We need a small six-axis arm for order-picking cells. It stands between two crates, lifts bottles and cups out of one and sets them down, turned to any heading, in the other. The goods weigh up to 1 kg and have smooth tops 40 mm across or more, so I want a suction tool on it. Customers will also fit their own grippers, so the arm must carry 4 kg at the flange, tool included, with the centre of mass up to 80 mm ahead of the flange and 60 mm off its axis. They'll want eight or more signal wires and switched air near the tool. We plan 1,500 arms a year.

Reach is 605 mm from the base axis to the wrist centre, and the nearest goods stand at 250 mm. The three big axes should do 250°/s, the tool's own rotation 600°/s. Repeatability is 0.05 mm, because some customers load fixtures. Keep it under 32 kg, and under 1.3 m above the stand with the tool on, because the cell has a roof. It works in a dry hall, IP40, with the motor cabling inside. It must hold its load when the power is cut, and still know its position after a month switched off.

The stand is already drilled: four M8 on a 135 mm square, two 6 mm dowels 144 mm apart, 49 mm ahead of the base axis. The tool face is ISO 9409-1-31.5-4-M5. The controller has its own cabinet, runs on 200 to 240 V and drives 200 V servos. Air is 4.5 to 4.9 bar on 4 mm tube. We have our own turning, milling and assembly, and the usual suppliers for castings, forgings, mouldings, sheet metal, stampings, extrusions, rubber, electronics and catalogue drives.

---

**What the arm has to hold**

Very nearly the worst static case is the arm stretched out level with 4 kg at its limit, 80 mm ahead of the flange. I put the flange 70 mm beyond the wrist centre, so the load hangs 605 + 70 + 80 = 755 mm from the shoulder joint, J2. That is 4 × 9.81 × 0.755 = 30 N m. For the links I estimate 6.5 kg at 0.15 m, 3.5 at 0.36, 2.3 at 0.52 and 1.2 at 0.62, which adds 41 N m. J2 must hold 71 N m. The same sum gives 28 N m at the elbow, J3, and about 6.5 N m at the wrist's bend, J5, where the 60 mm off the axis counts too. J4 sees the same 6.5 N m with the wrist bent. J6 sees 39.2 × 0.06 = 2.4 N m.

**Link lengths: near goods as well as far ones**

A 400 mm upper arm with a 205 mm forearm also reaches 605 mm. But with the elbow folded to 155°, its wrist gets no closer to J2 than about 238 mm, which leaves only 12 mm to spare at the 250 mm goods. Nearly equal links, 305 and 300 mm, fold to about 140 mm. J2 sits 345 mm above the stand. Upright, the cup then ends at 345 + 605 + 70 + 126 = 1,146 mm.

**Getting the harness through six joints**

This decides the layout more than strength does. At J2, J3 and J5 I could hang each link on one side of the last, on its gear alone. But a cup gear's bore is taken up by its input shaft, so the harness would have to go round the outside. I use forks instead. The gear carries one side of the inner link, and a hollow trunnion in a ball bearing carries the other. The trunnion's bore, 29 mm at J2 and J3 and 21 mm at J5, passes the harness on the joint's axis. The bearing has 0.4 mm of end float, so a stack of lengths can't clamp it.

A motor in line with the J2 gear would need 46 + 110 = 156 mm, and the upper arm's barrel is 108 mm wide. So the motor lies across the shoulder, under the joint, and drives by toothed belt. J3 and J5 do the same. Belt stretch comes before the gear, so it reaches the joint divided by 101.

J1 and J4 turn along the link, and the harness must pass through their middle. At J4, a 40 mm motor beside a 20 mm hollow shaft reaches 50 mm from the axis, and beside the gear the elbow's sides stand 45 mm from it at most. So both get frameless motors round a hollow shaft, with ring brake, ring encoder and hollow gear. An acetal sleeve keeps the wires off a shaft that runs at 5,700 rpm.

J6's motor sits on the axis inside the wrist. At 57 mm long it fits, and it saves bevel gears with their backlash.

**Drives**

All six gears are strain-wave units with crossed-roller bearings, for repeatability. On the forks the rigid ring turns with the inner link, so a 100:1 unit gives 101:1. I count 70% efficiency and never go above the gear's own torque limits.

| Axis | Needed, static | Rated / peak | Motor | Total ratio | Speed |
|---|---|---|---|---|---|
| J1 | none, vertical | 70 / 178 N m | 400 W | 81 | 425°/s |
| J2 | 71 N m | 87 / 204 | 400 W | 120 | 283°/s |
| J3 | 28 | 40 / 82 | 200 W | 110 | 309°/s |
| J4 | 6.5 | 18 / 53 | 100 W | 81 | 425°/s |
| J5 | 6.5 | 7.7 / 19 | 50 W | 104 | 327°/s |
| J6 | 2.4 | 3.3 / 8.3 | 30 W | 50 | 680°/s |

Every motor stays under its 6,000 rpm; J2's, for instance, turns at 283 / 6 × 120 = 5,660.

J2's belt is the most heavily loaded. At peak torque it pulls 204 / 101 / 0.7 / 0.0181 m = 159 N, and a 9 mm belt of 3 mm pitch bears 180 N. The gear pulley has its flange on the inner side and the motor pulley on the outer. The belt therefore goes in with the motor and slides onto the gear pulley's open end; 2 mm of slot travel then tensions it.

J1 to J3 also have hard stops. J1's 10 mm pin takes 178 / 0.094 = 1.9 kN at peak torque. The urethane buffers absorb a run at teaching speed only; at full speed the controller must brake first. If it fails to, the loaded arm could break through and hit someone. So the stops must catch it at full speed unaided, and that need is missed. Stretched out with 4 kg, the arm has about 4 kg m² round J1. The motor's rotor, shaft and wave generator have some 0.00017 kg m², which counts 81² times through the gear and adds 1.1. Together they carry 140 J at 425°/s; to stop that within its 3 mm, J1's sleeve would have to push with 47 kN. A pin, stop screws and buffers that take such a blow have still to be worked out for all three axes, and then tested. Bigger ones may cost some travel.

**Castings, covers and turned parts**

Base, shoulder, upper arm, elbow, forearm and wrist are A356 aluminium, cast round sand cores and hardened to T6. Their rooms are wider than their openings, so steel cores couldn't be drawn out, and milling six hollow links from solid 1,500 times a year wastes most of the metal. Casting asks for 1.5° of draft and 1.5 mm of stock on machined faces. I keep the machined seats flat and square to the link, and each casting is milled from every side that has one.

The six side covers and the wrist cap are moulded ABS with 2 mm walls. The side covers sit on 1.5 mm closed-cell foam, which small feet on the cover let squeeze to 1 mm and no further. Flat lids are laser-cut sheet. Carriers, trunnions and input shafts are turned C45 steel; motor housings and pulleys are 6061 aluminium.

The hollow gears are open at the back, and J4's grease would drip above the goods. An O-ring in each motor housing's flange closes that joint.

**Suction without winding up a hose**

The cup is 36 mm across, with 33 mm inside its lip. At 85 kPa it pulls 0.085 × 855 mm² = 73 N, against 10 N for a 1 kg bottle. A hose fixed to the turning tool would wrap round it. So a small ejector sits on a swivel round the tool's spindle, and a flat arm on the wrist's nose holds it still while J6 turns. One clear hose runs outside, from forearm to ejector.

**Wires and air**

The supply peaks at 240 × √2 = 339 V, so the phase wires and their inner plugs are 600 V types and the main receptacle is 500 V. Fine-stranded PTFE wire crosses the joints loose, tied to eight brackets so that each free length takes one joint only. It coils under J1 and has a slack loop behind J4. Ten user lines, two valves and an unswitched air port end on the forearm. Two lithium cells behind a lid in the base feed the encoders' turn counters.

**Assembly and service**

The J1 and J4 modules are built on the bench. J1 goes into the base with the shoulder on top. Upper arm and elbow slide into their forks, and their input shafts, carriers and trunnions follow from the sides. Then come the J4 module, forearm, wrist, harness, belt motors, panel, lids and tool. To change a belt, the link's two covers and four plate screws come off and the motor is drawn out; no pulley comes off. A pin through both links sets the zero of J2 to J5. A belt motor takes its brake out with it, and the arm could then drop on the fitter. So J2, J3 and J5 must be locked upright before a motor comes out, and in assembly until it is in. This pin, opposite the belt, does that too.

It has to bear a shove. 150 N at the cup, 0.8 m above J2, puts 120 / 0.0416 = 2.9 kN on J2's pin. The pin tilts in the 2 mm gap between the links, so its 6 mm deep hole gives way at about a third of the casting's 165 MPa yield, 55 MPa. A 3 mm pin would press 160 MPa into it; the 12 mm pin presses 40. By the same sum J3 has an 8 mm pin, at 41 MPa, and J5 a 4 mm one, at 34. J4 keeps its brake, so 3 mm is enough there. The four pins must be hardened steel and come in the box with the arm; the parts list lacks them so far.

**Check against the brief**

- Payload 4 kg: met statically on every axis; J2 has 87 N m for 71, with estimated link masses. The mean torque of a working cycle has still to be worked out and set against the rated figures.
- Reach 605 mm: met. Goods at 250 mm: met, with J3 at about 133° of its 155°.
- Speeds: met, 283°/s on the slowest big axis and 680°/s at the tool.
- Any heading: met, J6 turns ±360°.
- Goods of 1 kg on 40 mm tops: to be tested. The 36 mm cup fits and pulls seven times the weight, but leakage and swinging at speed count too.
- Mass: met, 28.2 kg with the tool. Height: met, 1,146 mm.
- Stand: met, four holes for M8 on a 135 mm square and two 6 mm dowel holes 144 mm apart, 49 mm ahead. Flange: met, four M5 on a 31.5 mm circle. Air: met, with 4 mm fittings, two valves that bear 7 bar and an ejector rated at 4.5. Signal wires: met, ten.
- Motor cabling inside: met, it crosses J2, J3 and J5 in the trunnions, and J1 and J4 in the hollow shafts.
- Repeatability 0.05 mm: to be tested.
- IP40: to be tested. The turning seams at J1 and J4 are 1 mm wide, right at the probe's size, and the gaps in the forks are 2 mm, though sealed gears and bearings lie behind them. But the holes for the zero pins, up to 12 mm wide, lead from there to the wiring. They must get plugs, which aren't in the model yet.
- Holding without power: to be tested. Every axis has a spring brake; J2's must hold 71 / 120 = 0.6 N m at the motor. The order states twice that, 1.2 N m, to leave something in hand for heavier links and for catching a moving arm. By the same sum J3's states 0.5 N m, J5's 0.13 and J6's 0.1. The cup should keep its bottle as long as there is air, since the valve has two coils and stays where it was.
- A month switched off: to be tested. Two 2.6 Ah cells allow 5.2 Ah / 720 h = 7 mA for all six encoders.

Three weak spots stay open. A hard blow uses up a stop buffer, and the axis must then be zeroed again; that belongs to the work on the stops. J4's slack loop must be cut to 330 mm, since I expect a longer one to be pinched at the end of travel; that length must be tried over the full ±270° before release. J6's flange hangs on four M3 screws at 6.5 mm radius, 319 N each at peak torque, so they must be of class 12.9, which their order has still to state, and fully tightened.

The model that follows doesn't yet have the stronger stops. Please don't release the arm until they are settled. The maker must agree the brake torques of J2, J3, J5 and J6 before any of those four motors is ordered.

design.py (build123d, millimetres) builds the pieces and their assembly, and ends with product, the parts list, where each made piece names the folder of its shop programs. Its other words: bodies: what moves as one, the first standing still; joins: how the copies of a body hold; joints: a tree, each at 0 in the pose drawn; couples: gears, screws, belts and cables; order: each copy with the way it comes from, and how far; show: about six seconds of the product at work; stands: false if it is held, hung or bolted down; mounted: what a wall, door or bench holds; part_of: the larger machine; yearly: how many are made in a year; spec: the ratings, loads, sizes and flows of such a product; drives: what moves each axis; tools: tool points with their payload; harnesses: wires and cables with their ends, holds and runs, cut to length. Part 1 of 4:

FILE: design.py
"""Six-axis arm of 605 mm reach and 4 kg payload, with a suction tool.

Each link is drawn upright in its own frame: x forward, y to the robot's left, z along the link.
"""
from functools import cache
from math import acos, atan2, cos, degrees, hypot, pi, radians, sin, sqrt, tan
from types import SimpleNamespace as Sizes

from build123d import *


# ---------------------------------------------------------------- Axes
J2_HEIGHT, UPPER_ARM, FOREARM, J4_OFFSET, FLANGE_FACE = 345, 305, 300, 10, 70
J1_SEAM, J4_SEAM, SEAM_GAP = 182, 164.5, 1
POSE = {"J1": -3, "J2": 38, "J3": 65, "J4": 0, "J5": 77, "J6": 0}
TRAVEL = {"J1": (-170, 170), "J2": (-120, 120), "J3": (-125, 155), "J4": (-270, 270), "J5": (-120, 120), "J6": (-360, 360)}

# ---------------------------------------------------------------- Shop sizes
DRAFT = tan(radians(1.5))
STOCK = 1.5  # on cast faces that are machined
LEAD_IN = 0.4  # chamfer on bores, spigots and shaft ends
EDGE_BREAK = 0.3  # on milled edges that a hand meets
PLAY = 0.03  # off a spigot's diameter
TIGHT, JOURNAL = 0.007, 0.01  # interference of a ball bearing in a housing or on a thin shaft, and on a thick one
SLIDING, SLIP = 0.01, 0.02  # play of an outer ring that stands still under its load, and of a hub
KEYS = {10: (3, 1.8, 1.4), 11: (4, 2.5, 1.8)}  # DIN 6885, by the shaft: width, depth in the shaft, depth in the hub
KEY_LENGTH = 10
LARGE_WASHER = {3: (3.2, 9, 0.8), 4: (4.3, 12, 1)}  # ISO 7093
PITCH = {2: 0.4, 2.5: 0.45, 3: 0.5, 4: 0.7, 5: 0.8, 6: 1, 8: 1.25, 10: 1.5, 12: 1.75}
CLEAR = {2: 2.4, 2.5: 2.9, 3: 3.4, 4: 4.5, 5: 5.5, 6: 6.6}
COUNTERBORE = {3: 6, 4: 8, 5: 9.5, 6: 11}
COUNTERSINK = {3: 6.8, 4: 9}


def circle(d, count, first=0, about=(0, 0)):
    """Places on a pitch circle; count is a number, or a list of angles."""
    angles = count if isinstance(count, list) else [360 * k / count for k in range(count)]
    return [(about[0] + d / 2 * cos(radians(first + a)), about[1] + d / 2 * sin(radians(first + a))) for a in angles]


def corners(u0, u1, v0, v1, r=0):
    """The corner circles (u, v, r) of a rounded rectangle, or without r its corner points."""
    return [(u, v, r) if r else (u, v) for u, v in ((u0 + r, v0 + r), (u1 - r, v0 + r), (u1 - r, v1 - r), (u0 + r, v1 - r))]


def swung(places, angle, about):
    """Places or circles turned by an angle and carried to a point."""
    c, s = cos(radians(angle)), sin(radians(angle))
    return [(about[0] + u * c - v * s, about[1] + u * s + v * c, *rest) for u, v, *rest in places]


# ---------------------------------------------------------------- Drives
# Hollow modules of J1 and J4. z = 0 is the gear's rear face. Bearings and seals: bore, outside, width.
HOLLOW1 = Sizes(od=110, ring=24, length=37, pcd=102, bolt=4, bolts=12, out=86, out_pcd=76, out_bolts=12, dowels=[], cam=61, cam_width=10,
                shaft=25, bore=21, rotor_seat=28, bearing=(25, 37, 7), seal=(25, 32, 4), o_ring=(65, 1.5), housing=93, stator=(46, 76, 27),
                brake=(71, 19), brake_pcd=62, sleeve=(17, 20), sleeve_neck=(19, 8.2), spring_strip=(3, 0.4), housing_o_ring=(90, 1.5))
HOLLOW4 = Sizes(od=80, ring=17, length=27, pcd=74, bolt=3, bolts=12, out=60, out_pcd=53, out_bolts=[-30, 0, 30, 150, 180, 210], dowels=[90],
                cam=42, cam_width=8, shaft=20, bore=17, rotor_seat=23, bearing=(20, 32, 7), seal=(20, 28, 4), o_ring=(45, 1), housing=66,
                stator=(33, 50, 23), brake=(50, 14), brake_pcd=42, sleeve=(13, 16), sleeve_neck=(15, 4.8), spring_strip=(2.8, 0.35), housing_o_ring=(63, 1.5))
HOUSING_FLANGE, HOUSING_NOSE, FRONT_BEARING, BELL, BELL_SPIGOT, ENCODER, HUB = 5, 10.5, -3, 7, 2.5, 11, 5
# An O-ring of 1.5 mm cord in the housing's flange seals the gear's rear face, inside the bolt circle
GLAND = Sizes(width=2.2, depth=1.15)
# The forearm and the tool are each centred by a pilot and clocked by one diamond pin: diameter, length, pressed shank.
OUTPUT_BOLT, OUTPUT_DOWEL, TOOL_DOWEL, DOWEL_PRESS = 4, (4, 10, 5), (5, 10, 4), 0.02
# The rear bearing is clamped by both rings and locates the rotor; the front one slides, under a wave spring of 60 N.
WAVE_SPRING = Sizes(gap=1.5, drawn=1.7, waves=3)
# A cap on the encoder carries the sleeve's tail, and keeps it 0.4 mm or more off the rotor shaft.
TAIL_CAP = Sizes(flange=3, land=4, play=0.2)
END_FLOAT = 0.4  # beside the support bearing of a fork, so that the stack of lengths never clamps it
for m in (HOLLOW1, HOLLOW4):
    m.bell_face = -(HOUSING_FLANGE + m.stator[2] + 4)
    m.bell_pcd = (m.stator[1] + m.housing) / 2
    m.brake_face = m.bell_face - BELL
    m.rear_bearing = m.brake_face + 1
    m.encoder_face = m.brake_face - m.brake[1]
    m.encoder_back = m.encoder_face - ENCODER
    m.tail = m.encoder_back - HUB
    m.cap_end = m.tail - 1 - TAIL_CAP.land
    m.cam_end = m.length - 2
    m.earth_at = (0, -m.bell_pcd / 2)
    m.set_screws = [m.cam_end - m.cam_width - HUB / 2, m.encoder_face - HUB / 2, m.tail + HUB / 2]
SOCKET_ANGLES = {"stator": 180, "brake": 155, "encoder": 215}

# Built-in servo motors with brake and encoder, ordered from their maker with a tapped face in place of the flange. z = 0 is that face.
MOTOR2 = Sizes(size=60, corner=22, stator=66, brake=26, encoder=18, pilot=24, pcd=40, bolt=4, shaft=11, reach=21)
MOTOR3 = Sizes(size=60, corner=22, stator=50, brake=26, encoder=18, pilot=24, pcd=40, bolt=4, shaft=11, reach=19)
MOTOR5 = Sizes(size=40, corner=14, stator=38, brake=18, encoder=14, pilot=18, pcd=30, bolt=3, shaft=6, reach=10)
MOTOR6 = Sizes(size=28, corner=10, stator=31, brake=14, encoder=12, pilot=12, pcd=22, bolt=3, shaft=5, reach=13)
FLAT = 0.5  # depth of the flat on a shaft

# Cup-type strain-wave units with a crossed-roller bearing. z = 0 is the output face.
# On J2, J3 and J5 a sunk end screw clamps the wave generator's hub to a shoulder; a plug shuts the rear cap behind it.
GEAR2 = Sizes(od=107, flange=10, body=86, length=46, pcd=96, bolt=5, bolts=10, out=58, race=16, out_pcd=44, out_bolt=6, out_bolts=8,
              recess=(28, 3), through=21, cam=61, cam_width=12, shaft=10, hub=(18, 16), sunk=3.5, end_screw=4)
GEAR3 = Sizes(od=70, flange=24, body=57, length=38, pcd=64, bolt=3, bolts=12, out=48, race=13, out_pcd=38, out_bolt=5, out_bolts=6,
              recess=(28, 3), through=21, cam=49, cam_width=10, shaft=10, hub=(18, 16), sunk=3.5, end_screw=4)
GEAR5 = Sizes(od=55, flange=14, body=42, length=20, pcd=49, bolt=3, bolts=[-30, 0, 30, 150, 180, 210], out=35, race=9, out_pcd=28,
              out_bolt=3, out_bolts=6, recess=(19, 8.5), through=13.5, cam=35, cam_width=6, shaft=6, hub=(11, 9), sunk=2.5, end_screw=3)
CAP_HOLE = 14
GEAR6 = Sizes(od=44, flange=16, body=33, length=24, pcd=38.5, bolt=2.5, bolts=[-30, 30, 150, 210], out=26, race=10, out_pcd=13,
              out_bolt=3, out_bolts=4, recess=(5, 1), through=4, cam=27, cam_width=6, shaft=5)

# Fork joints. Distances from the middle plane: half, the inner link's side; ear, the fork's inner face; face, the gear's output;
# seat and far_seat, under carrier and trunnion; hub, the carrier's end; seam, under the covers. side: where the belt runs.
# dish: how far the gear's pulley is hollowed to reach over the carrier's hub.
BELT_PITCH, BELT_BACK, PITCH_LINE, GROOVE = 3, 1.2, 0.38, (2, 1.2)  # 3GT; a 9 mm belt bears 180 N, and J2's peak asks 159 N
TRUNNION = Sizes(bearing=(35, 47, 7), bore=29, plug=38, flange=(58, 3), pcd=49, bolt=4, neck=7.5)
WRIST_TRUNNION = Sizes(bearing=(25, 32, 4), bore=21, plug=27, flange=(42, 2), pcd=35, bolt=3, neck=6)
FORK2 = Sizes(side=-1, z=J2_HEIGHT, half=54, ear=56, face=55, seat=63.5, hub=72.5, seam=76, gear=GEAR2, motor=MOTOR2, trunnion=TRUNNION,
              plug=60, flange=(82, 5), pcd=71, bolt=5, bolts=8, bearing=(12, 24, 6), teeth=(32, 38), belt=(339, 9), motor_x=9, plate=4, dish=0)
FORK3 = Sizes(side=1, z=UPPER_ARM, half=45.5, ear=47.5, face=46, seat=52.5, hub=60, seam=64, gear=GEAR3, motor=MOTOR3, trunnion=TRUNNION,
              plug=50, flange=(68, 3), pcd=59, bolt=4, bolts=8, bearing=(12, 24, 6), teeth=(33, 36), belt=(411, 9), motor_x=-23, plate=4, dish=0)
FORK5 = Sizes(side=1, z=0, half=26, ear=28, face=35, seat=36, hub=41, seam=36, gear=GEAR5, motor=MOTOR5, trunnion=WRIST_TRUNNION,
              plug=56, flange=(69, 2.5), pcd=62.5, bolt=3, bolts=4, bearing=(8, 16, 5), teeth=(30, 31), belt=(255, 6), motor_x=14, plate=2.5, dish=2.5)
CARRIER_LIP = 1
for f in (FORK2, FORK3, FORK5):
    f.axis = (0, f.z)
    f.far_seat = f.half + f.trunnion.neck
    f.centres = (f.belt[0] - BELT_PITCH * sum(f.teeth) / 2) / 2
    f.motor_at = (f.motor_x, f.z - sqrt(f.centres ** 2 - f.motor_x ** 2))
    f.lean = degrees(atan2(f.motor_x, f.z - f.motor_at[1]))
    f.pulley_face, f.pulley_width = f.hub + 0.5 - f.dish, f.belt[1] + 2
    f.inner_bearing, f.outer_bearing = f.face - f.gear.recess[1], f.hub - CARRIER_LIP - f.bearing[2]
    f.cap = f.face - f.gear.length
    f.washer_seat, f.cam_shoulder = f.cap + 2 + f.gear.sunk, f.cap + 2 + f.gear.hub[1]
    f.keys = [f.cam_shoulder - 1 - KEY_LENGTH / 2, f.pulley_face + f.pulley_width / 2] if f.gear.shaft in KEYS else []
    f.shaft_ends = (f.washer_seat + 0.3, f.pulley_face + f.pulley_width + (1 if f.keys else 0))
# Motor plates, about the motor's axis, v toward the joint.
FORK2.plate_outline = FORK3.plate_outline = [(0, 0, 25.5), (20.5, 54, 5), (-20.5, 54, 5)]
FORK2.plate_slots = FORK3.plate_slots = corners(-20, 20, 36, 51)
FORK5.plate_outline = corners(-19, 19, -33, 33, 5)
FORK5.plate_slots = [(-9, -27.5), (9, -27.5), (7, 28.2), (-7, 28.2)]
FORK2.plate_thread, FORK3.plate_thread, FORK5.plate_thread = 7, 11, 11
TENSION_TRAVEL = 2
FORK2.set_screw, FORK3.set_screw, FORK5.set_screw = (4, 6), (4, 6), (3, 4)
# Stops: the dog of an ISO 4028 screw runs 1 mm off the floor of a slot, and meets a urethane buffer in each end of it
# just past the travel. They bear the drive's peak torque and a run at teaching speed; at full speed the controller brakes before them.
BUFFER = (10, 5)
FORK2.stop = Sizes(d=12, length=25, dog=(8.5, 6), radius=42, angle=145, slot=(BUFFER[0], 6), boss=22, beyond=13, travel=TRAVEL["J2"])
FORK3.stop = Sizes(d=10, length=20, dog=(7, 5), radius=36.5, angle=90, slot=(BUFFER[0], 5.5), boss=18, beyond=13.7, travel=TRAVEL["J3"])
for f in (FORK2, FORK3):
    f.stop.at = circle(2 * f.stop.radius, [f.stop.angle], about=f.axis)[0]
    f.stop.top = f.half - f.stop.slot[1] + 1 + f.stop.length
    f.stop.ends = [f.stop.angle + f.stop.travel[0] - f.stop.beyond, f.stop.angle + f.stop.travel[1] + f.stop.beyond]
# Mastering: at an axis's zero a pin passes reamed holes in both links, under a cover. J1 is set on its bare stop pin.
# On the forks the pin also locks the joint while its motor is out, and bears a shove of 150 N at the cup.
MASTER_PIN, J4_DATUM = 3, (29, -33)
FORK2.datum, FORK3.datum, FORK5.datum = (34, -24), (10, -36), (36, -6)
FORK2.pin, FORK3.pin, FORK5.pin = 12, 8, 4

# ---------------------------------------------------------------- Base
FOOT, FOOT_HEIGHT, FOOT_CORNER, FOOT_BOLTS, FOOT_SEAT, FOOT_WASHER = 160, 17, 10, 135, 14, 1.6
FOOT_DOWELS = [(49, -72), (49, 72)]
BASE_TOP = J1_SEAM - SEAM_GAP / 2
BASE_RADII = (78, 85)  # at the foot and at the seam
BOX_REAR, BOX_HALF, BOX_TOP = -150, 58, 158
J1_GEAR_FACE, DECK = 119, 10
DECK_TOP = J1_GEAR_FACE - HOUSING_FLANGE
J1_STOP = (-94, 0, 171)  # a pin in a urethane sleeve, which the shoulder's lug meets a degree past the travel
STOP_PIN = Sizes(d=10, stud=16, collar=1.5, sleeve=16, height=13.5)
FLOOR_LEVEL, FLOOR_PLATE = 5, (146, 3)
FLOOR_SCREWS = [60, 120, 240, 300]  # in the full wall, beside the passage to the rear box
PANEL, PANEL_THICK = (-49, 49, 12, 148), 4
BATTERY_LID, LID_THICK = (-142, -76, 26, 146), 3

# ---------------------------------------------------------------- Shoulder
# Sections: z, middle in x, half depth, half width, fullness (0 an ellipse, 1 nearly square)
SHOULDER_ROWS = [(178, 0, 85, 85, 0), (203, 0, 85, 85, 0), (228, 0, 84, 86, 0.08), (253, 0, 80, 87, 0.22), (278, 0, 74, 88, 0.38),
                 (301, 0, 68, 89, 0.48), (323, 0, 65, 89, 0.54), (J2_HEIGHT, 0, 64, 89, 0.56)]
SHOULDER_WALL = 6.5
# Side outlines run counter-clockwise round circles (x, z, r); a negative radius is a hollow.
SADDLE = [(-130, 202, 20), (18.5, 236, -40), (125, 238, 20), (110, 430, 20), (-110, 430, 20)]  # clears the arm with J2's buffer squeezed
OUTPUT_PLATE = Sizes(od=148, thick=10, pcd=136, spigot=124, face=J1_GEAR_FACE + HOLLOW1.length)
SKIRT_FACE = OUTPUT_PLATE.face + OUTPUT_PLATE.thick
STOP_LUG, STOP_LUG_HALF = [(77, 180, 7), (93, 178, 5), (90, 196, 7), (77, 196, 7)], 7
EYEBOLT_AT, EYEBOLT_SEAT = (-30, 196), 85
TAG = (46, 105, 0.5)

# ---------------------------------------------------------------- Upper arm
BARREL = 61
GEAR_WEB = 14  # across the barrel, under J2's gear
# A fourth number makes that stretch of an outline more crowned than the rest.
ARM_OUTLINE = [(-18, 0, 42), (143, 175, -120), (0, UPPER_ARM, 51), (132, 160, 200, 2)]
ARM_CROWN = [(0, 0), (22, 0.6), (44, 1.5), (FORK3.seam + STOCK, 3)]  # y, inset
ARM_GAP = [(-120, 178, 20), (-22.5, 179, -26.5), (54, 129, 20), (70, 370, 20), (-110, 370, 20)]  # clears the elbow with J3's buffer squeezed
FLANK = (-18, 151, 52)  # below this circle the arm draws in to pass between the shoulder's ears
NECK_LID, NECK_LID_LEVEL = (-55, 14, 61, 98), -51.5
SCOOP_FLOOR, SCOOP_RADIUS = 13, 112
ARM_ROOM = [(-50, 50, 8), (1, 50, 8), (-14, 160, 23), (-15, 181, 12), (-40, 167.5, 20)]

# ---------------------------------------------------------------- Elbow
ELBOW_END = J4_SEAM - SEAM_GAP / 2
ELBOW_ROWS = [(170, -J4_OFFSET, 44.5, 44.5, 0.56), (113, -7, 46.5, 45.2, 0.68), (57, -4, 48, 45.5, 0.84), (0, -1, 49, 45.5, 0.95)]
ELBOW_WALL = 5
J4_GEAR_FACE = J4_SEAM + SEAM_GAP / 2 + 2 - HOLLOW4.length
ELBOW_PAD, ELBOW_PAD_LEVEL = [(-11, 34), (11, 34)], -49
ELBOW_LID, ELBOW_LID_LEVEL = (-25, 25, 36, 106), 36

# ---------------------------------------------------------------- Forearm, about the wrist centre
FOREARM_END = J4_SEAM + SEAM_GAP / 2 - FOREARM
FOREARM_OUTLINE = [(0, 0, 45.5), (-25, -170, 20), (25, -170, 20)]
FOREARM_CROWN = [(0, 0), (FORK5.seam + STOCK, 1)]
FORK_ROOT, FOREARM_WALL, DRIVER_HOLE = -49, 10, 8
MANIFOLD, MANIFOLD_SEAT, MANIFOLD_THICK = (-26, 26, -130, -60), -37.5, 8
VALVE_ROWS, VALVE_PORTS, VALVE = (-14.5, -4.5), (-103, -95, -87), (9.5, 50, 14)  # ports A, P and B
VALVE_EXHAUSTS, VALVE_FIXING = (-13.5, 13.5), (-17, 17)  # from P
AIR_INLET, AIR_DIRECT, USER_SOCKET = (6, VALVE_PORTS[1]), (16, -98), (11, -78)

# ---------------------------------------------------------------- Wrist and tool
WRIST_RADIUS, WRIST_BACK, WRIST_NOSE = 43, -29, 63
WRIST_NECK = [(0, 20), (25, 20), (25, 45), (26.5, 48), (26.5, 60), (26, 67), (0, 67)]
J6_MOTOR_FACE, J6_ADAPTER = 30, 4
J6_GEAR_FACE = J6_MOTOR_FACE + J6_ADAPTER + GEAR6.length
FLANGE_SEAL = (40, 47, 4)
J6_SEAL = (5, 10, 2)  # in the adapter; it keeps the gear's grease out of the motor
CAP_SCREWS = [(-24, 14), (24, 14)]
# ISO 9409-1-31.5-4-M5
FLANGE = Sizes(od=40, recess=(20, 6), pcd=31.5, bolt=5, thread=8, dowel=(5, 7))
NOSE_PLUG = 57  # J6's grease plug; with it out, a 2 mm pin enters the flange at J6's zero
TOOL = Sizes(disc=(48, 4), cone=14, stem=20, joint=55, washer=1, stem_length=48, thread=10, stud=(8, 13), relief=6.2, bore=4, cup=(36, 22))
# The stem's upper part is a swivel on two flanged bushes, with an O-ring each side of the air groove. It carries the ejector,
# which a torque arm on the back of the wrist's nose holds still while J6 turns
SWIVEL = Sizes(spindle=12, play=0.04, bore=12.15, end_play=0.4, bush=(14, 6, 1), port=27, seat=9, groove=(10, 6), cross_hole=3,
               o_ring=(9.5, 1.5), gland=2)
SWIVEL.seals = [SWIVEL.port - 5, SWIVEL.port + 5]
TORQUE_ARM = Sizes(seat=25, thick=2, width=18, start=49, screws=[(-4, 54), (4, 54)], slot=(2, 8.3))

# ---------------------------------------------------------------- Covers
COVER_WALL, RIM, BOSS, SCREW_SEAT = 2, 4, 4.5, 3
COVER_FILLET = COVER_WALL / 2  # behind an end wall and round a blister's root
FOAM, GASKET, COVER_FOOT = 1.5, 1, 5.4  # a gasket, free and squeezed; a foot round each screw passes it and bears on the casting
COVER_EDGE = [(0, 0), (0.35, 0.03), (0.67, 0.16), (0.9, 0.48), (1, 1)]  # share of the height, share of the edge's width
SHOULDER_LEFT = Sizes(side=1, seam=FORK2.seam, height=12.5, edge=22, outline=[(0, J2_HEIGHT, 55), (0, J2_HEIGHT - 9, 53)],
                      screws=circle(99, [90, 200, 340], about=FORK2.axis), blister=None, end=None)
SHOULDER_RIGHT = Sizes(side=-1, seam=FORK2.seam, height=12.5, edge=18, outline=[(0, J2_HEIGHT, 55), (FORK2.motor_x, 226, 40)],
                       screws=[*circle(99, [90, 195, 345], about=FORK2.axis), (-31, 257), (45.5, 258), (11.5, 191.5)], blister=None, end=None)
ARM_COVER = [(-21.5, 151, 40), (143, 175, -123.5), (0, UPPER_ARM, 47.5)]
ARM_SCREWS = [*circle(84, [15, 150], about=FORK3.axis), (27.5, 238), (-47.5, 240), (14, 178), (-53, 184)]
ARM_LEFT = Sizes(side=1, seam=FORK3.seam, height=12, edge=15, outline=ARM_COVER, screws=ARM_SCREWS, blister=None, end=None)
ARM_RIGHT = Sizes(side=-1, seam=FORK3.seam, height=16.5, edge=20, outline=ARM_COVER, screws=ARM_SCREWS, blister=None, end=None)
FOREARM_COVER = [(0, 0, 44.4), (-25, -170, 18.9), (25, -170, 18.9)]
FOREARM_SCREWS = [*circle(79, [70]), (-39, -44), (39, -44), (-38.5, -124), (38.5, -124)]
FOREARM_THREAD = 5  # blind in the fork's ears
FOREARM_LEFT = Sizes(side=1, seam=FORK5.seam, height=13, edge=12, outline=FOREARM_COVER, screws=FOREARM_SCREWS, blister=None, end=FOREARM_END)
FOREARM_RIGHT = Sizes(side=-1, seam=FORK5.seam, height=9.5, edge=12, outline=FOREARM_COVER, screws=FOREARM_SCREWS, end=FOREARM_END,
                      blister=Sizes(outline=[(0, -72, 31), (-15, -115, 16), (15, -115, 16)], height=17.5, edge=11))

# ---------------------------------------------------------------- Cable brackets: face, level, screw, the way the tongue points
BRACKET = Sizes(thick=1.5, width=10, waist=5, tie=12, notch=5, tip=2)
BRACKET_SPACERS = {"base": 3, "turret": 15}
BRACKETS = {
    "base": ("+Z", FLOOR_LEVEL + BRACKET_SPACERS["base"], (-30, 28), (-1, -1, 0)),
    "turret": ("+Z", SKIRT_FACE + 2 + BRACKET_SPACERS["turret"], (0, 46), (0, -1, 0)),
    "ear": ("+Y", FORK2.far_seat + 3, (0, 308), (0, 0, -1)),
    "neck": ("-Y", 30, (-22, 86), (0, 0, -1)),
    "arm": ("-Y", -FORK3.far_seat - 3, (3.5, 180), (0, 0, -1)),
    "elbow": ("-Y", -5, (-10, 14), (1, 0, 2)),
    "forearm": ("-Y", 6, (-2, -105), (1, 0, -6)),
    "fork": ("-Y", -FORK5.far_seat - 3, (-17, -70), (0, 0, 1)),
}
# Earth screws on bosses that are masked from the paint: face, level, screw, the way the lug points
BONDS = {
    "shoulder earth": ("+Y", FORK2.far_seat + 3, (-28, 318), (1, 0, 0)),
    "arm earth": ("-Y", -FORK3.far_seat - 3, (-30, 197), (1, 0, 0)),
    "elbow earth": ("+X", 20, (8, 48), (0, -1, 0)),
    "forearm earth": ("-Y", -FORK5.far_seat - 4, (14, -42), (-1, 0, 0)),
}
BOSSES = BRACKETS | BONDS


# ================================================================ Machined features
# Each names the face it is cut from, the level of its floor or mouth on that axis, and places in the other two coordinates.
def faced(face, level, span, stock=6):
    return Sizes(kind="face", face=face, level=level, span=span, stock=stock)


def pocket(face, level, circles, stock):
    """A flat floor at that level, with all that stands up to stock above it taken away."""
    return Sizes(kind="pocket", face=face, level=level, circles=circles, stock=stock)


def spotfaces(face, level, places, d, stock=STOCK + 1):
    return Sizes(kind="spot", face=face, level=level, places=places, d=d, stock=stock)


def bore(face, level, at, d, depth, fit=True, cored=0):
    """cored: the diameter that is open already."""
    return Sizes(kind="bore", face=face, level=level, places=[at], d=d, depth=depth, fit=fit, cored=cored)


def rebate(face, level, inner, outer, stock):
    """A ring about the axis."""
    return Sizes(kind="rebate", face=face, level=level, inner=inner, outer=outer, stock=stock)


def gland(level, size):
    """The groove for an O-ring about the axis, in a face that looks along z."""
    middle = sum(size)
    return Sizes(kind="gland", face="+Z", level=level - GLAND.depth, inner=middle - GLAND.width, outer=middle + GLAND.width, stock=GLAND.depth)


def arc_slot(face, level, radius, angles, width, depth):
    return Sizes(kind="arc", face=face, level=level, radius=radius, angles=angles, width=width, depth=depth)


def key_outline(d, middle):
    r = KEYS[d][0] / 2
    return [(0, middle + way * (KEY_LENGTH / 2 - r), r) for way in (-1, 1)]


def keyseat(d, middle):
    return Sizes(kind="keyseat", face="+X", level=d / 2 - KEYS[d][1], circles=key_outline(d, middle), stock=KEYS[d][1])


def drilled(face, level, places, d, depth, counterbore=None, countersink=None, reamed=False, flat_floor=False):
    return Sizes(kind="drill", face=face, level=level, places=places, d=d, depth=depth, counterbore=counterbore, countersink=countersink,
                 reamed=reamed, flat_floor=flat_floor)


def tapped(face, level, places, d, depth, through=False, swing=0):
    """swing: the angle by which the face is turned about z."""
    return Sizes(kind="tap", face=face, level=level, places=places, d=d, depth=depth, drill_depth=depth if through else depth + 3 * PITCH[d], swing=swing)


def side_face(side):
    return "+Y" if side > 0 else "-Y"


def boss_threads(*names):
    return {f"{name} boss": tapped(*BOSSES[name][:2], [BOSSES[name][2]], 3, 5.5) for name in names}


def cover_seat(name, c, thread=6):
    return {f"{name} cover screws": tapped(side_face(c.side), c.side * c.seam, c.screws, 3, thread)}


def fork_seats(f):
    """The outer link of a fork joint: carrier and motor plate on the belt's side, trunnion on the other."""
    near, far, s, t = side_face(f.side), side_face(-f.side), f.side, f.trunnion
    wall, far_wall = f.seat - f.ear, f.far_seat - f.ear
    sunk = {"carrier seat": spotfaces(near, s * f.seat, [f.axis], f.flange[0] + 2),
            "motor plate seat": pocket(near, s * f.seat, swung(corners(-26.5, 26.5, 10, 61, 5.5), f.lean, f.motor_at), STOCK + 1)}
    return {**(sunk if f.seat < f.seam else {}),
            "carrier bore": bore(near, s * f.seat, f.axis, f.plug, wall + 1, cored=f.plug - 4),
            "carrier screws": tapped(near, s * f.seat, circle(f.pcd, f.bolts, f.lean + 180 / f.bolts, f.axis), f.bolt, wall + 2),
            "motor plate screws": tapped(near, s * f.seat, swung(f.plate_slots, f.lean, f.motor_at), f.motor.bolt, f.plate_thread),
            "trunnion seat": spotfaces(far, -s * f.far_seat, [f.axis], t.flange[0] + 2, 9),
            "trunnion bore": bore(far, -s * f.far_seat, f.axis, t.plug, far_wall + 1, cored=t.plug - 4),
            "trunnion screws": tapped(far, -s * f.far_seat, circle(t.pcd, 4, 45, f.axis), t.bolt, far_wall + 2),
            "pin hole in the ear": drilled(far, -s * (f.far_seat + STOCK + 1), swung([f.datum], 0, f.axis), f.pin, far_wall + STOCK + 2, reamed=True)}


def gear_seats(f, web=0):
    """The inner link of a fork joint: the gear on one side, the support bearing on the other. A web under the gear is tapped through."""
    g, s, floor = f.gear, f.side, f.face - f.gear.length
    return {"gear bore": bore(side_face(s), s * f.half, (0, 0), g.od, f.half - floor),
            "gear screws": tapped(side_face(s), s * floor, circle(g.pcd, g.bolts), g.bolt, web + 2 if web else 2 * g.bolt + 1.5),
            "bearing bore": bore(side_face(-s), -s * f.half, (0, 0), f.trunnion.bearing[1] - TIGHT, f.trunnion.bearing[2], cored=f.trunnion.bearing[1] - 4),
            "pin hole in the side": drilled(side_face(-s), -s * f.half, [f.datum], f.pin, 6, reamed=True)}


def stop_seat(f):
    return {"stop screw": tapped(side_face(-f.side), -f.side * f.stop.top, [f.stop.at], f.stop.d, f.stop.top - f.ear + 4, through=True)}


def stop_slot(f):
    return {"stop slot": arc_slot(side_face(-f.side), -f.side * f.half, f.stop.radius, f.stop.ends, *f.stop.slot)}


def lid_screws(span, edge=5):
    return corners(span[0] + edge, span[1] - edge, span[2] + edge, span[3] - edge)


def grown(circles, by):
    return [(u, v, r + by) for u, v, r in circles]


SIDES = [("right", -1), ("left", 1)]
FOOT_HOLES = corners(-FOOT_BOLTS / 2, FOOT_BOLTS / 2, -FOOT_BOLTS / 2, FOOT_BOLTS / 2)
BASE_CUTS = {
    "seam": faced("+Z", BASE_TOP, (-88, 88, -88, 88)),
    "deck top": bore("+Z", DECK_TOP + 3, (0, 0), HOLLOW1.od + 3, 3, fit=False, cored=88),
    "module bore": bore("+Z", DECK_TOP, (0, 0), HOLLOW1.housing, DECK + 1, cored=88),
    "module screws": drilled("+Z", DECK_TOP, circle(HOLLOW1.pcd, HOLLOW1.bolts), CLEAR[4], DECK + 1),
    "stop seat": pocket("+Z", J1_STOP[2], corners(J1_STOP[0] - 14, J1_STOP[0] + 8.5, -16, 16, 4.5), 4),
    "stop screw": tapped("+Z", J1_STOP[2], [J1_STOP[:2]], 10, 19),
    "sole": faced("-Z", 0, (BOX_REAR - 6, 84, -84, 84)),
    "floor recess": bore("-Z", 0, (0, 0), FLOOR_PLATE[0] + 1, FLOOR_LEVEL, fit=False, cored=124),
    "floor screws": tapped("-Z", FLOOR_LEVEL, circle(FLOOR_PLATE[0] - 10, FLOOR_SCREWS), 3, 7),
    "deck underside": bore("-Z", DECK_TOP - DECK - 3, (0, 0), 113, 3, fit=False, cored=88),
    "dowel holes": drilled("-Z", 0, FOOT_DOWELS, 6, FOOT_HEIGHT + 4, reamed=True),
    "foot holes": drilled("-Z", 0, FOOT_HOLES, 10, FOOT_HEIGHT + 1),
    "panel seat": faced("-X", BOX_REAR, (-BOX_HALF - 3, BOX_HALF + 3, -3, BOX_TOP + 3)),
    "panel screws": tapped("-X", BOX_REAR, lid_screws(PANEL), 3, 7),
    "lid seat": pocket("+Y", BOX_HALF, grown(corners(*BATTERY_LID, 6), 1), 4),
    "lid screws": tapped("+Y", BOX_HALF, lid_screws(BATTERY_LID), 3, 8.5),
    **{f"bolt seat {k + 1}": pocket(side_face(y), y * 0.86, corners(x - 9.5 - 12 * (x < 0), x + 9.5 + 12 * (x > 0), FOOT_SEAT, 34, 3), 25) for k, (x, y) in enumerate(FOOT_HOLES)},
    "earth seat": spotfaces("+X", FOOT / 2 - 1, [(18, 8)], 12),
    "earth screw": tapped("+X", FOOT / 2 - 1, [(18, 8)], 4, 7),
}
SHOULDER_CUTS = {
    "skirt face": faced("-Z", SKIRT_FACE, (-78, 78, -78, 78)),
    "seam": rebate("-Z", J1_SEAM + SEAM_GAP / 2, OUTPUT_PLATE.od, 2 * BASE_RADII[1] + 4, J1_SEAM - SKIRT_FACE + 1),
    "plate bore": bore("-Z", SKIRT_FACE, (0, 0), OUTPUT_PLATE.spigot, 4, cored=118),
    "plate screws": tapped("-Z", SKIRT_FACE, circle(OUTPUT_PLATE.pcd, 8, 22.5), 5, 12),
    **{f"{name} cover seat": pocket(side_face(c.side), c.side * c.seam, grown(c.outline, 0.6), 15) for name, c in (("left", SHOULDER_LEFT), ("right", SHOULDER_RIGHT))},
    **cover_seat("left", SHOULDER_LEFT), **cover_seat("right", SHOULDER_RIGHT), **fork_seats(FORK2), **stop_seat(FORK2), **boss_threads("ear", "shoulder earth"),
    **{f"{name} eyebolt seat": spotfaces(side_face(s), s * EYEBOLT_SEAT, [EYEBOLT_AT], 22) for name, s in SIDES},
    **{f"{name} eyebolt": tapped(side_face(s), s * EYEBOLT_SEAT, [EYEBOLT_AT], 8, 25, through=True) for name, s in SIDES},
    "service threads": tapped("+X", BASE_RADII[1] + 3, [(0, 202), (0, 224)], 4, 12, through=True, swing=-45),
}
ARM_CUTS = {
    **{f"{name} cover seat": faced(side_face(s), s * FORK3.seam, (-70, 52, 100, 358), 3) for name, s in SIDES},
    **cover_seat("left", ARM_LEFT), **cover_seat("right", ARM_RIGHT), **gear_seats(FORK2, GEAR_WEB), **stop_slot(FORK2),
    "lid seat": pocket("-Y", NECK_LID_LEVEL, grown(corners(*NECK_LID, 6), 0.5), 6), "lid screws": tapped("-Y", NECK_LID_LEVEL, lid_screws(NECK_LID), 3, 7),
    **fork_seats(FORK3), **stop_seat(FORK3), **boss_threads("neck", "arm", "arm earth"),
    "gate stub": faced("-Z", 0.3 - BARREL, (-12, 12, -30, 30)),
}
J4_AXIS, J4_DECK = (-J4_OFFSET, 0), J4_GEAR_FACE - HOUSING_FLANGE
ELBOW_CUTS = {
    **gear_seats(FORK3), **stop_slot(FORK3),
    "seam": faced("+Z", ELBOW_END, (-60, 40, -48, 48)),
    "ring bore": bore("+Z", ELBOW_END, J4_AXIS, HOLLOW4.od + 1, ELBOW_END - J4_DECK, fit=False, cored=62),
    "module bore": bore("+Z", J4_DECK, J4_AXIS, HOLLOW4.housing, 14, cored=62),
    "module screws": tapped("+Z", J4_DECK, circle(HOLLOW4.pcd, HOLLOW4.bolts, about=J4_AXIS), 3, 9),
    "service pad": pocket("-X", ELBOW_PAD_LEVEL, [(*at, 7) for at in ELBOW_PAD], 4),
    "service threads": tapped("-X", ELBOW_PAD_LEVEL, ELBOW_PAD, 4, 6),
    "lid seat": pocket("+X", ELBOW_LID_LEVEL, grown(corners(*ELBOW_LID, 6), 0.5), 11),
    "lid screws": tapped("+X", ELBOW_LID_LEVEL, lid_screws(ELBOW_LID), 3, 7), **boss_threads("elbow", "elbow earth"),
    "pin hole in the seam": drilled("+Z", ELBOW_END, swung([J4_DATUM], 0, J4_AXIS), MASTER_PIN, 5, reamed=True),
}
J4_SCREWS = circle(HOLLOW4.out_pcd, HOLLOW4.out_bolts)
FOREARM_CUTS = {
    **{f"{name} cover seat": faced(side_face(s), s * FORK5.seam, (-48, 48, -140, 48), 3) for name, s in SIDES},
    **cover_seat("left", FOREARM_LEFT, FOREARM_THREAD), **cover_seat("right", FOREARM_RIGHT, FOREARM_THREAD),
    **fork_seats(FORK5), **boss_threads("forearm", "fork", "forearm earth"),
    "seam": faced("-Z", FOREARM_END, (-50, 50, -40, 40)),
    "gear recess": bore("-Z", FOREARM_END, (0, 0), HOLLOW4.out, 2),
    "seal seat": bore("-Z", FOREARM_END + 2, (0, 0), *HOLLOW4.seal[1:]),
    "sleeve bore": drilled("-Z", FOREARM_END + 2, [(0, 0)], HOLLOW4.sleeve_neck[0], FOREARM_WALL, reamed=True),
    "output screws": drilled("-Z", FOREARM_END + 2, J4_SCREWS, CLEAR[OUTPUT_BOLT], FOREARM_WALL),
    "dowel hole": drilled("-Z", FOREARM_END + 2, circle(HOLLOW4.out_pcd, HOLLOW4.dowels), OUTPUT_DOWEL[0] - DOWEL_PRESS, OUTPUT_DOWEL[2] + 0.5, reamed=True),
    "pin hole in the seam": drilled("-Z", FOREARM_END, [J4_DATUM], MASTER_PIN, FOREARM_WALL + 5, reamed=True),
    "manifold seat": pocket("-X", MANIFOLD_SEAT, grown(corners(*MANIFOLD, 5), 0.5), 9),
    "manifold screws": tapped("-X", MANIFOLD_SEAT, lid_screws(MANIFOLD, 4.5), 3, 10),
    "driver holes": drilled("+Z", FORK_ROOT + 1, J4_SCREWS, DRIVER_HOLE, 10, flat_floor=True),
    "output screw seats": drilled("+Z", FOREARM_END + FOREARM_WALL + 1, J4_SCREWS, DRIVER_HOLE, 2, flat_floor=True),
}
WRIST_CUTS = {
    **gear_seats(FORK5),
    "nose": faced("+Z", WRIST_NOSE, (-30, 30, -30, 30)),
    "seal bore": bore("+Z", WRIST_NOSE, (0, 0), *FLANGE_SEAL[1:], cored=40),
    "J6 gear bore": bore("+Z", WRIST_NOSE - FLANGE_SEAL[2], (0, 0), GEAR6.od, WRIST_NOSE - FLANGE_SEAL[2] - J6_MOTOR_FACE, cored=28),
    "J6 gear screws": tapped("+Z", J6_MOTOR_FACE, circle(GEAR6.pcd, GEAR6.bolts), GEAR6.bolt, 6),
    "cap seat": faced("-Z", WRIST_BACK, (-36, 36, -28, 28)),
    "cap screws": tapped("-Z", WRIST_BACK, CAP_SCREWS, 3, 6),
    "torque arm seat": pocket("+X", TORQUE_ARM.seat, corners(-16, 16, TORQUE_ARM.start - 0.5, WRIST_NOSE + 6, 5), 3),
    "torque arm screws": tapped("+X", TORQUE_ARM.seat, TORQUE_ARM.screws, 3, 5, through=True),
    "grease plug": tapped("-X", -WRIST_NECK[3][0] - 0.5, [(0, NOSE_PLUG)], 3, 6.5, through=True),
}

# ================================================================ Modelling helpers
DOWN, UP = (Align.CENTER, Align.CENTER, Align.MAX), (Align.CENTER, Align.CENTER, Align.MIN)
CUT = Mode.SUBTRACT


def point(face, level, u, v):
    return Vector({"X": (level, u, v), "Y": (u, level, v), "Z": (u, v, level)}[face[1]])


def normal(face):
    return point(face, 1 if face[0] == "+" else -1, 0, 0)


def spot(face, level, at=(0, 0), x_dir=None):
    """A frame on a face, with z pointing out of it."""
    return Plane(point(face, level, *at), x_dir or point(face, 0, 1, 0), normal(face)).location


def spots(feature, lift=0):
    return [Rot(0, 0, getattr(feature, "swing", 0)) * spot(feature.face, feature.level, at) * Pos(0, 0, lift) for at in feature.places]


def arcs(circles, inset=0):
    """Start, middle and end of each arc of the outline that runs round the circles."""
    rounds = [(u, v, r - inset * (crown[0] if crown else 1)) for u, v, r, *crown in circles]
    leave = [atan2(b[1] - a[1], b[0] - a[0]) - acos((a[2] - b[2]) / hypot(b[0] - a[0], b[1] - a[1])) for a, b in zip(rounds, rounds[1:] + rounds[:1])]
    found = []
    for k, (u, v, r) in enumerate(rounds):
        turn = (leave[k] - leave[k - 1]) % (2 * pi) - (2 * pi if r < 0 else 0)
        found.append([(u + r * cos(leave[k - 1] + turn * t), v + r * sin(leave[k - 1] + turn * t)) for t in (0, 0.5, 1)])
    return found


def outline(circles, level, inset=0, face="+Y"):
    bends = [[point(face, level, *p) for p in arc] for arc in arcs(circles, inset)]
    return Wire([edge for a, b in zip(bends, bends[1:] + bends[:1]) for edge in (Edge.make_three_point_arc(*a), Edge.make_line(a[2], b[0]))])


def prism(circles, start, end, inset=0, face="+Y"):
    return Solid.extrude(Face(outline(circles, start, inset, face)), point(face, end - start, 0, 0))


def rod(at, d, start, end, face="+Y", draft=0):
    """A cylinder between two levels; with draft it narrows toward the second, where it has that diameter."""
    plane, length = Plane(point(face, start, *at), z_dir=point(face, end - start, 0, 0)), abs(end - start)
    return Solid.make_cone(d / 2 + draft * length, d / 2, length, plane) if draft else Solid.make_cylinder(d / 2, length, plane)


def pillow(circles, crown):
    """A side outline lofted from the middle plane to both sides through (y, inset) steps."""
    half = Solid.make_loft([outline(circles, y, inset) for y, inset in crown])
    return half.fuse(half.mirror(Plane.XZ))


def eased(solid, radius):
    """The same solid with the edges of its two side faces rounded."""
    sides = solid.faces().filter_by(Plane.XZ).sort_by(Axis.Y)
    return solid.fillet(radius, [*sides[0].edges(), *sides[-1].edges()])


def drafted(circles, half, radius=0):
    block = pillow(circles, [(0, 0), (half, half * DRAFT)])
    return eased(block, radius) if radius else block


def past(level, way, half):
    """All that lies beyond a cast end face, which carries stock and draft over the level that it is machined to."""
    ridge = [(-half - 40, STOCK - 40 * DRAFT), (0, STOCK + half * DRAFT), (half + 40, STOCK - 40 * DRAFT), (half + 40, 80), (-half - 40, 80)]
    return Solid.extrude(Face(Wire.make_polygon([(-200, y, level + way * z) for y, z in ridge])), (400, 0, 0))


def quarters(z, middle, depth, width, full):
    """The four curves of a link's section. They lean in from the parting plane y = 0."""
    ellipse = [(1, 0), (1, 0.331), (0.866, 0.631), (0.631, 0.866), (0.331, 1), (0, 1)]
    square = [(1, 0), (0.95, 1), (0.95, 1), (0.95, 1), (0.95, 1), (0, 1)]
    poles = [(a + (c - a) * full, b + (d - b) * full) for (a, b), (c, d) in zip(ellipse, square)]
    return [Edge.make_bezier(*[(middle + sx * depth * a, sy * width * b, z) for a, b in poles[::sx * sy]]) for sx, sy in ((1, -1), (1, 1), (-1, 1), (-1, -1))]


def sculpted(rows, wall=0, round_end=True):
    """A loft through sections, closed about the last one by half a turn round y; with a wall, the room inside it."""
    sections = [quarters(z, middle, depth - wall, width - wall, full) for z, middle, depth, width, full in rows]
    body = Solid.make_loft([Wire(s) for s in sections])
    if not round_end:
        return body
    z, middle = rows[-1][:2]
    front = sections[-1][:2]
    half = Face(Wire([*front, Edge.make_line(front[1] @ 1, front[0] @ 0)]))
    return body.fuse(Solid.revolve(half, 180, Axis((middle, 0, z), (0, -1 if z > rows[0][0] else 1, 0))))


def spun(profile):
    """A solid of revolution about z from (r, z) points."""
    return Solid.revolve(Face(Wire.make_polygon([(r, 0, z) for r, z in profile])), 360, Axis.Z)


def hole_profile(c):
    """The half section of a round feature, from its floor to its mouth; z = 0 is the feature's level."""
    r = c.d / 2
    if c.kind == "spot":
        return [(r, 0), (r, c.stock)]
    if c.kind == "tap":
        core = (c.d - PITCH[c.d]) / 2
        return [(core, -c.drill_depth), (core, -c.depth), (r, -c.depth), (r, 0)]
    if c.kind == "bore" and c.fit:
        return [(r, -c.depth), (r, -LEAD_IN), (r + 2 * LEAD_IN, LEAD_IN)]
    if c.kind == "drill" and c.counterbore:
        d, depth = c.counterbore
        return [(r, -c.depth), (r, -depth), (d / 2, -depth), (d / 2, 0)]
    if c.kind == "drill" and c.countersink:
        return [(r, -c.depth), (r, r - c.countersink / 2), (c.countersink / 2, 0)]
    return [(r, -c.depth), (r, 0)]


def machine(cuts):
    """Takes the listed features, one after the other, out of the part being built."""
    for c in cuts.values():
        out = 1 if c.face[0] == "+" else -1
        if c.kind == "face":
            floor = Face(Wire.make_polygon([point(c.face, c.level, *p) for p in corners(*c.span)]))
            extrude(floor, c.stock, normal(c.face), mode=CUT)
        elif c.kind in ("pocket", "keyseat"):
            extrude(Face(outline(c.circles, c.level, face=c.face)), c.stock, normal(c.face), mode=CUT)
        elif c.kind in ("rebate", "gland"):
            add(spot(c.face, c.level) * spun(corners(c.inner / 2, c.outer / 2, 0, c.stock)), mode=CUT)
        elif c.kind == "arc":
            with BuildSketch(Plane.XZ.offset(-c.level - out)) as slot:
                SlotArc(Edge.make_circle(c.radius, Plane.XY, *c.angles), c.width)
            extrude(slot.sketch, c.depth + 1, -normal(c.face), mode=CUT)
        else:
            wall = hole_profile(c)
            with Locations(*spots(c)):
                add(spun([(0, wall[0][1]), *wall, (0, wall[-1][1])]), mode=CUT)


def cover_well(c, floor):
    """The cored well under a cover; it runs out past the skin."""
    return prism(c.outline, c.side * floor, c.side * (c.seam + 16), RIM)


def screw_bosses(c, start):
    return [rod(at, 2 * BOSS, c.side * start, c.side * (c.seam + 20)) for at in c.screws]


def bracket_boss(name, height):
    face, level, at, _ = BOSSES[name]
    return spot(face, level, at) * rod((0, 0), 10, -height, 0, "+Z")


def stop_boss(f):
    return rod(f.stop.at, f.stop.boss, -f.side * f.ear, -f.side * f.stop.top)


def fork_cores(f):
    return [rod(f.axis, f.plug - 4, f.side * (f.ear - 2), f.side * (f.seam + 16)),
            rod(f.axis, f.trunnion.plug - 4, -f.side * (f.ear - 2), -f.side * (f.seam + 16))]


def gear_cores(f, inner):
    return [rod((0, 0), f.gear.od - 4, f.side * (f.face - f.gear.length + STOCK), f.side * (f.half + 14)),
            rod((0, 0), f.trunnion.bearing[1] - 4, -f.side * (inner - 1), -f.side * (f.half + 14))]


# ================================================================ Cast links: skin, less the cored room, less the machined features
@cache
def base_skin():
    with BuildPart() as skin:
        with BuildSketch(Plane.XZ):  # the foot, which rises to the column in a blend
            with BuildLine():
                Polyline((77, 30), (0, 30), (0, -12), (125, -12), (125, FOOT_HEIGHT - 3), (91, FOOT_HEIGHT))
                RadiusArc((91, FOOT_HEIGHT), (77, 30), 17)
            make_face()
        revolve(axis=Axis.Z)
        add(drafted(corners(-FOOT / 2 - 1, FOOT / 2 + 1, -20, 40, 3), FOOT / 2), mode=Mode.INTERSECT)
        add(prism(corners(-FOOT / 2 - 1.5, FOOT / 2 + 1.5, -FOOT / 2 - 0.5, FOOT / 2 + 0.5, FOOT_CORNER + 2), -15, 40, face="+Z"), mode=Mode.INTERSECT)
        add(spun([(0, 8), (BASE_RADII[0], 8), (BASE_RADII[1], BASE_TOP - 12), (BASE_RADII[1], BASE_TOP + 8), (0, BASE_TOP + 8)]))
        add(drafted(corners(BOX_REAR - 3.5, -20, -20, BOX_TOP, 9), BOX_HALF + STOCK, 6))
        add(drafted(corners(J1_STOP[0] - 10, -70, BOX_TOP - 10, J1_STOP[2] + STOCK, 3), 10, 2))
        add([past(0, -1, FOOT / 2), past(BASE_TOP, 1, BASE_RADII[1])], mode=CUT)
    return skin.part


@cache
def base_room():
    under, over = DECK_TOP - DECK - STOCK, DECK_TOP + STOCK
    with BuildPart() as room:
        add(spun([(0, -8), (62, -8), (62, 15), (71, 22), (74.5, under - 5), (70, under), (44, under), (44, over), (72, over),
                  (76, over + 5), (77, BASE_TOP + 8), (0, BASE_TOP + 8)]))
        add(eased(prism(corners(BOX_REAR + 8, -87, 7, BOX_TOP - 8, 6), 7 - BOX_HALF, BOX_HALF - 7), 4))
        add(eased(prism(corners(-110, -40, 7, under - 6, 6), 7 - BOX_HALF, BOX_HALF - 7), 4))
        add(prism(corners(*PANEL, 18), BOX_REAR - 8, BOX_REAR + 12, 9, "+X"))
        add(prism(corners(BATTERY_LID[0] + 9, BATTERY_LID[1] - 13, BATTERY_LID[2] + 9, BATTERY_LID[3] - 9, 6), BOX_HALF - 14, BOX_HALF + 8))
    return room.part


def make_base():
    with BuildPart() as base:
        add(base_skin())
        add(base_room(), mode=CUT)
        machine(BASE_CUTS)
    return base.part

@cache
def shoulder_skin():
    with BuildPart() as skin:
        add(sculpted(SHOULDER_ROWS))
        add(rod(SHOULDER_RIGHT.outline[1][:2], 2 * SHOULDER_RIGHT.outline[1][2] + 0.4, -55, -FORK2.seam - STOCK, draft=DRAFT))
        add([rod(EYEBOLT_AT, 19, s * 68, s * (EYEBOLT_SEAT + STOCK), draft=2 * DRAFT) for s in (1, -1)])
        add(past(J1_SEAM + SEAM_GAP / 2, -1, BASE_RADII[1]), mode=CUT)
        add(drafted(STOP_LUG, STOP_LUG_HALF, 3))
        add(rod((0, 0), OUTPUT_PLATE.od + 2 * STOCK, SKIRT_FACE - 8, J1_SEAM + 2, "+Z"))
        add(past(SKIRT_FACE, -1, OUTPUT_PLATE.od / 2), mode=CUT)
    return skin.part


@cache
def shoulder_gap():
    return eased(prism(SADDLE, -FORK2.ear, FORK2.ear), 8)


@cache
def shoulder_room():
    f = FORK2
    with BuildPart() as room:
        add(sculpted(SHOULDER_ROWS, SHOULDER_WALL, round_end=False))
        add(prism(corners(-100, 100, J1_SEAM + 9, 318, 5), 4 - f.seam, f.seam - 4), mode=Mode.INTERSECT)
        add(eased(prism(SADDLE, -f.ear - 5, f.ear + 5, -5), 12), mode=CUT)
        add(rod(f.axis, 116, 0, f.far_seat + STOCK), mode=CUT)
        add(prism(corners(-28, 40, 257, 330, 5), -f.ear + 4, -f.seat - STOCK), mode=CUT)
        add(rod((0, 0), OUTPUT_PLATE.spigot - 5, SKIRT_FACE - 8, J1_SEAM + 12, "+Z"))
        add([cover_well(SHOULDER_LEFT, f.far_seat + STOCK), cover_well(SHOULDER_RIGHT, f.seat + STOCK)])
        add(prism(corners(-12, 12, f.far_seat + 2, f.seam + 2, 4), 255, 296, face="+Z"))  # cable way
        add(rod(f.motor_at, 71, -f.ear + 6, -f.seam))
        add([*screw_bosses(SHOULDER_LEFT, f.ear), *screw_bosses(SHOULDER_RIGHT, f.ear)], mode=CUT)
        add([bracket_boss("ear", 3), bracket_boss("shoulder earth", 3), stop_boss(f)], mode=CUT)
        add([rod(EYEBOLT_AT, 17, s * 63, s * 90) for s in (1, -1)], mode=CUT)
        add(fork_cores(f))
    return room.part


def make_shoulder():
    with BuildPart() as shoulder:
        add(shoulder_skin())
        add(shoulder_gap(), mode=CUT)
        add(shoulder_room(), mode=CUT)
        machine(SHOULDER_CUTS)
    return shoulder.part


@cache
def upper_arm_skin():
    half = FORK2.half
    with BuildPart() as skin:
        add(pillow(ARM_OUTLINE, ARM_CROWN))
        for side in (1, -1):
            ramp = spot(side_face(side), 0, FLANK[:2]) * spun([(0, half - 1), (FLANK[2] + 0.7, half - 1), (FLANK[2] - 10.5, half + 15), (0, half + 15)])
            add(prism(corners(-90, 70, -70, FLANK[1], 5), side * half, side * (half + 14)).cut(ramp), mode=CUT)
        add([rod((0, 0), 2 * BARREL - 2, 0, s * half, draft=DRAFT) for s in (1, -1)])
    return skin.part


@cache
def upper_arm_gap():
    with BuildPart() as gap:
        add(rod((SCOOP_FLOOR + SCOOP_RADIUS, 0), 2 * SCOOP_RADIUS, 40, 200, "+Z"))
        add(prism(corners(0, 60, 42, 198, 3), 1 - FORK3.ear, FORK3.ear - 1), mode=Mode.INTERSECT)
        add([rod((0, 0), 2 * BARREL - 2, 0, s * FORK2.half, draft=DRAFT) for s in (1, -1)], mode=CUT)
        add(eased(prism(ARM_GAP, -FORK3.ear, FORK3.ear), 12))
    return gap.part


@cache
def upper_arm_room():
    f, web_back = FORK3, FORK2.side * (FORK2.cap - GEAR_WEB)
    with BuildPart() as room:
        add(eased(prism(ARM_ROOM, -f.ear, f.ear), 5))
        add([rod((0, 0), 2 * BARREL - 1, -60, web_back), rod((0, 0), 2 * FORK2.stop.radius + 18, FORK2.half - 11, 60)], mode=CUT)
        add(eased(rod((0, 0), 2 * BARREL - 14, web_back, FORK2.half - 10), 4))
        add(rod((0, 0), 76, -15, 8))
        add(gear_cores(FORK2, FORK2.half - 10))
        add([cover_well(ARM_LEFT, f.seat + STOCK), cover_well(ARM_RIGHT, f.far_seat + STOCK)])
        add(rod(f.motor_at, 70, f.ear - 8, f.seam + 16))
        add(rod(f.motor_at, 70, -f.ear + 8, -f.seam))
        add(prism(corners(NECK_LID[0] + 10, NECK_LID[1] - 10, NECK_LID[2] + 6, NECK_LID[3] - 5, 6), -f.ear + 8, -f.seam))
        add(prism([(-55, 117, 5), (-40, 101, 5), (-40, 130, 5), (-55, 130, 5)], -36, -8, face="+X"))  # cable way
        add([*screw_bosses(ARM_LEFT, f.ear + 1), *screw_bosses(ARM_RIGHT, f.ear + 1)], mode=CUT)
        add([bracket_boss("neck", 18), bracket_boss("arm", 3), bracket_boss("arm earth", 3), stop_boss(f)], mode=CUT)
        add(fork_cores(f))
    return room.part


def make_upper_arm():
    with BuildPart() as arm:
        add(upper_arm_skin())
        add(upper_arm_gap(), mode=CUT)
        add(upper_arm_room(), mode=CUT)
        machine(ARM_CUTS)
    return arm.part


@cache
def elbow_skin():
    with BuildPart() as skin:
        add(sculpted(ELBOW_ROWS))
        add(past(ELBOW_END, 1, FORK3.half), mode=CUT)
    return skin.part


@cache
def elbow_room():
    f, (face, level, (y, z), _) = FORK3, BONDS["elbow earth"]
    with BuildPart() as room:
        add(sculpted(ELBOW_ROWS, ELBOW_WALL))
        add(rod(J4_AXIS, 160, J4_DECK - 12, 180, "+Z"), mode=CUT)
        add([rod((0, 0), GEAR3.od + 9, f.face - GEAR3.length - 9, 50), rod((0, 0), 2 * f.stop.radius + 20, 9 - f.half, -50)], mode=CUT)
        add(prism(corners(*ELBOW_LID, 6), ELBOW_LID_LEVEL - 6, 60, -4, "+X"), mode=CUT)
        add(prism([(*at, 7) for at in ELBOW_PAD], -60, ELBOW_PAD_LEVEL + 11, face="+X"), mode=CUT)
        add([bracket_boss("elbow", 5), prism([(y, z, 5), (y, z - 20, 5)], level - 10, level, face=face)], mode=CUT)
        add([prism(corners(*ELBOW_LID, 18), 20, 54, 7, "+X"), prism(corners(*ELBOW_LID, 6), ELBOW_LID_LEVEL + STOCK, 54, 1, "+X")])
        add([*gear_cores(f, f.half - 9), rod((0, 0), CAP_HOLE + 9, -5, 20)])
        add([rod(J4_AXIS, HOLLOW4.housing - 4, 110, 150, "+Z"), rod(J4_AXIS, HOLLOW4.od - 3, J4_DECK + STOCK, ELBOW_END + 8, "+Z")])
    return room.part


def make_elbow():
    with BuildPart() as elbow:
        add(elbow_skin())
        add(elbow_room(), mode=CUT)
        machine(ELBOW_CUTS)
    return elbow.part


@cache
def forearm_skin():
    with BuildPart() as skin:
        add(pillow(FOREARM_OUTLINE, FOREARM_CROWN))
        add(past(FOREARM_END, -1, FORK5.seam), mode=CUT)
    return skin.part


@cache
def forearm_gap():
    root = [(-70, -68, 5), (-27, FORK_ROOT - 6, -6), (27, FORK_ROOT - 6, -6), (70, -68, 5)]  # relieved for the wrist's nose
    return prism([*root, (70, 65, 5), (-70, 65, 5)], -FORK5.ear, FORK5.ear)
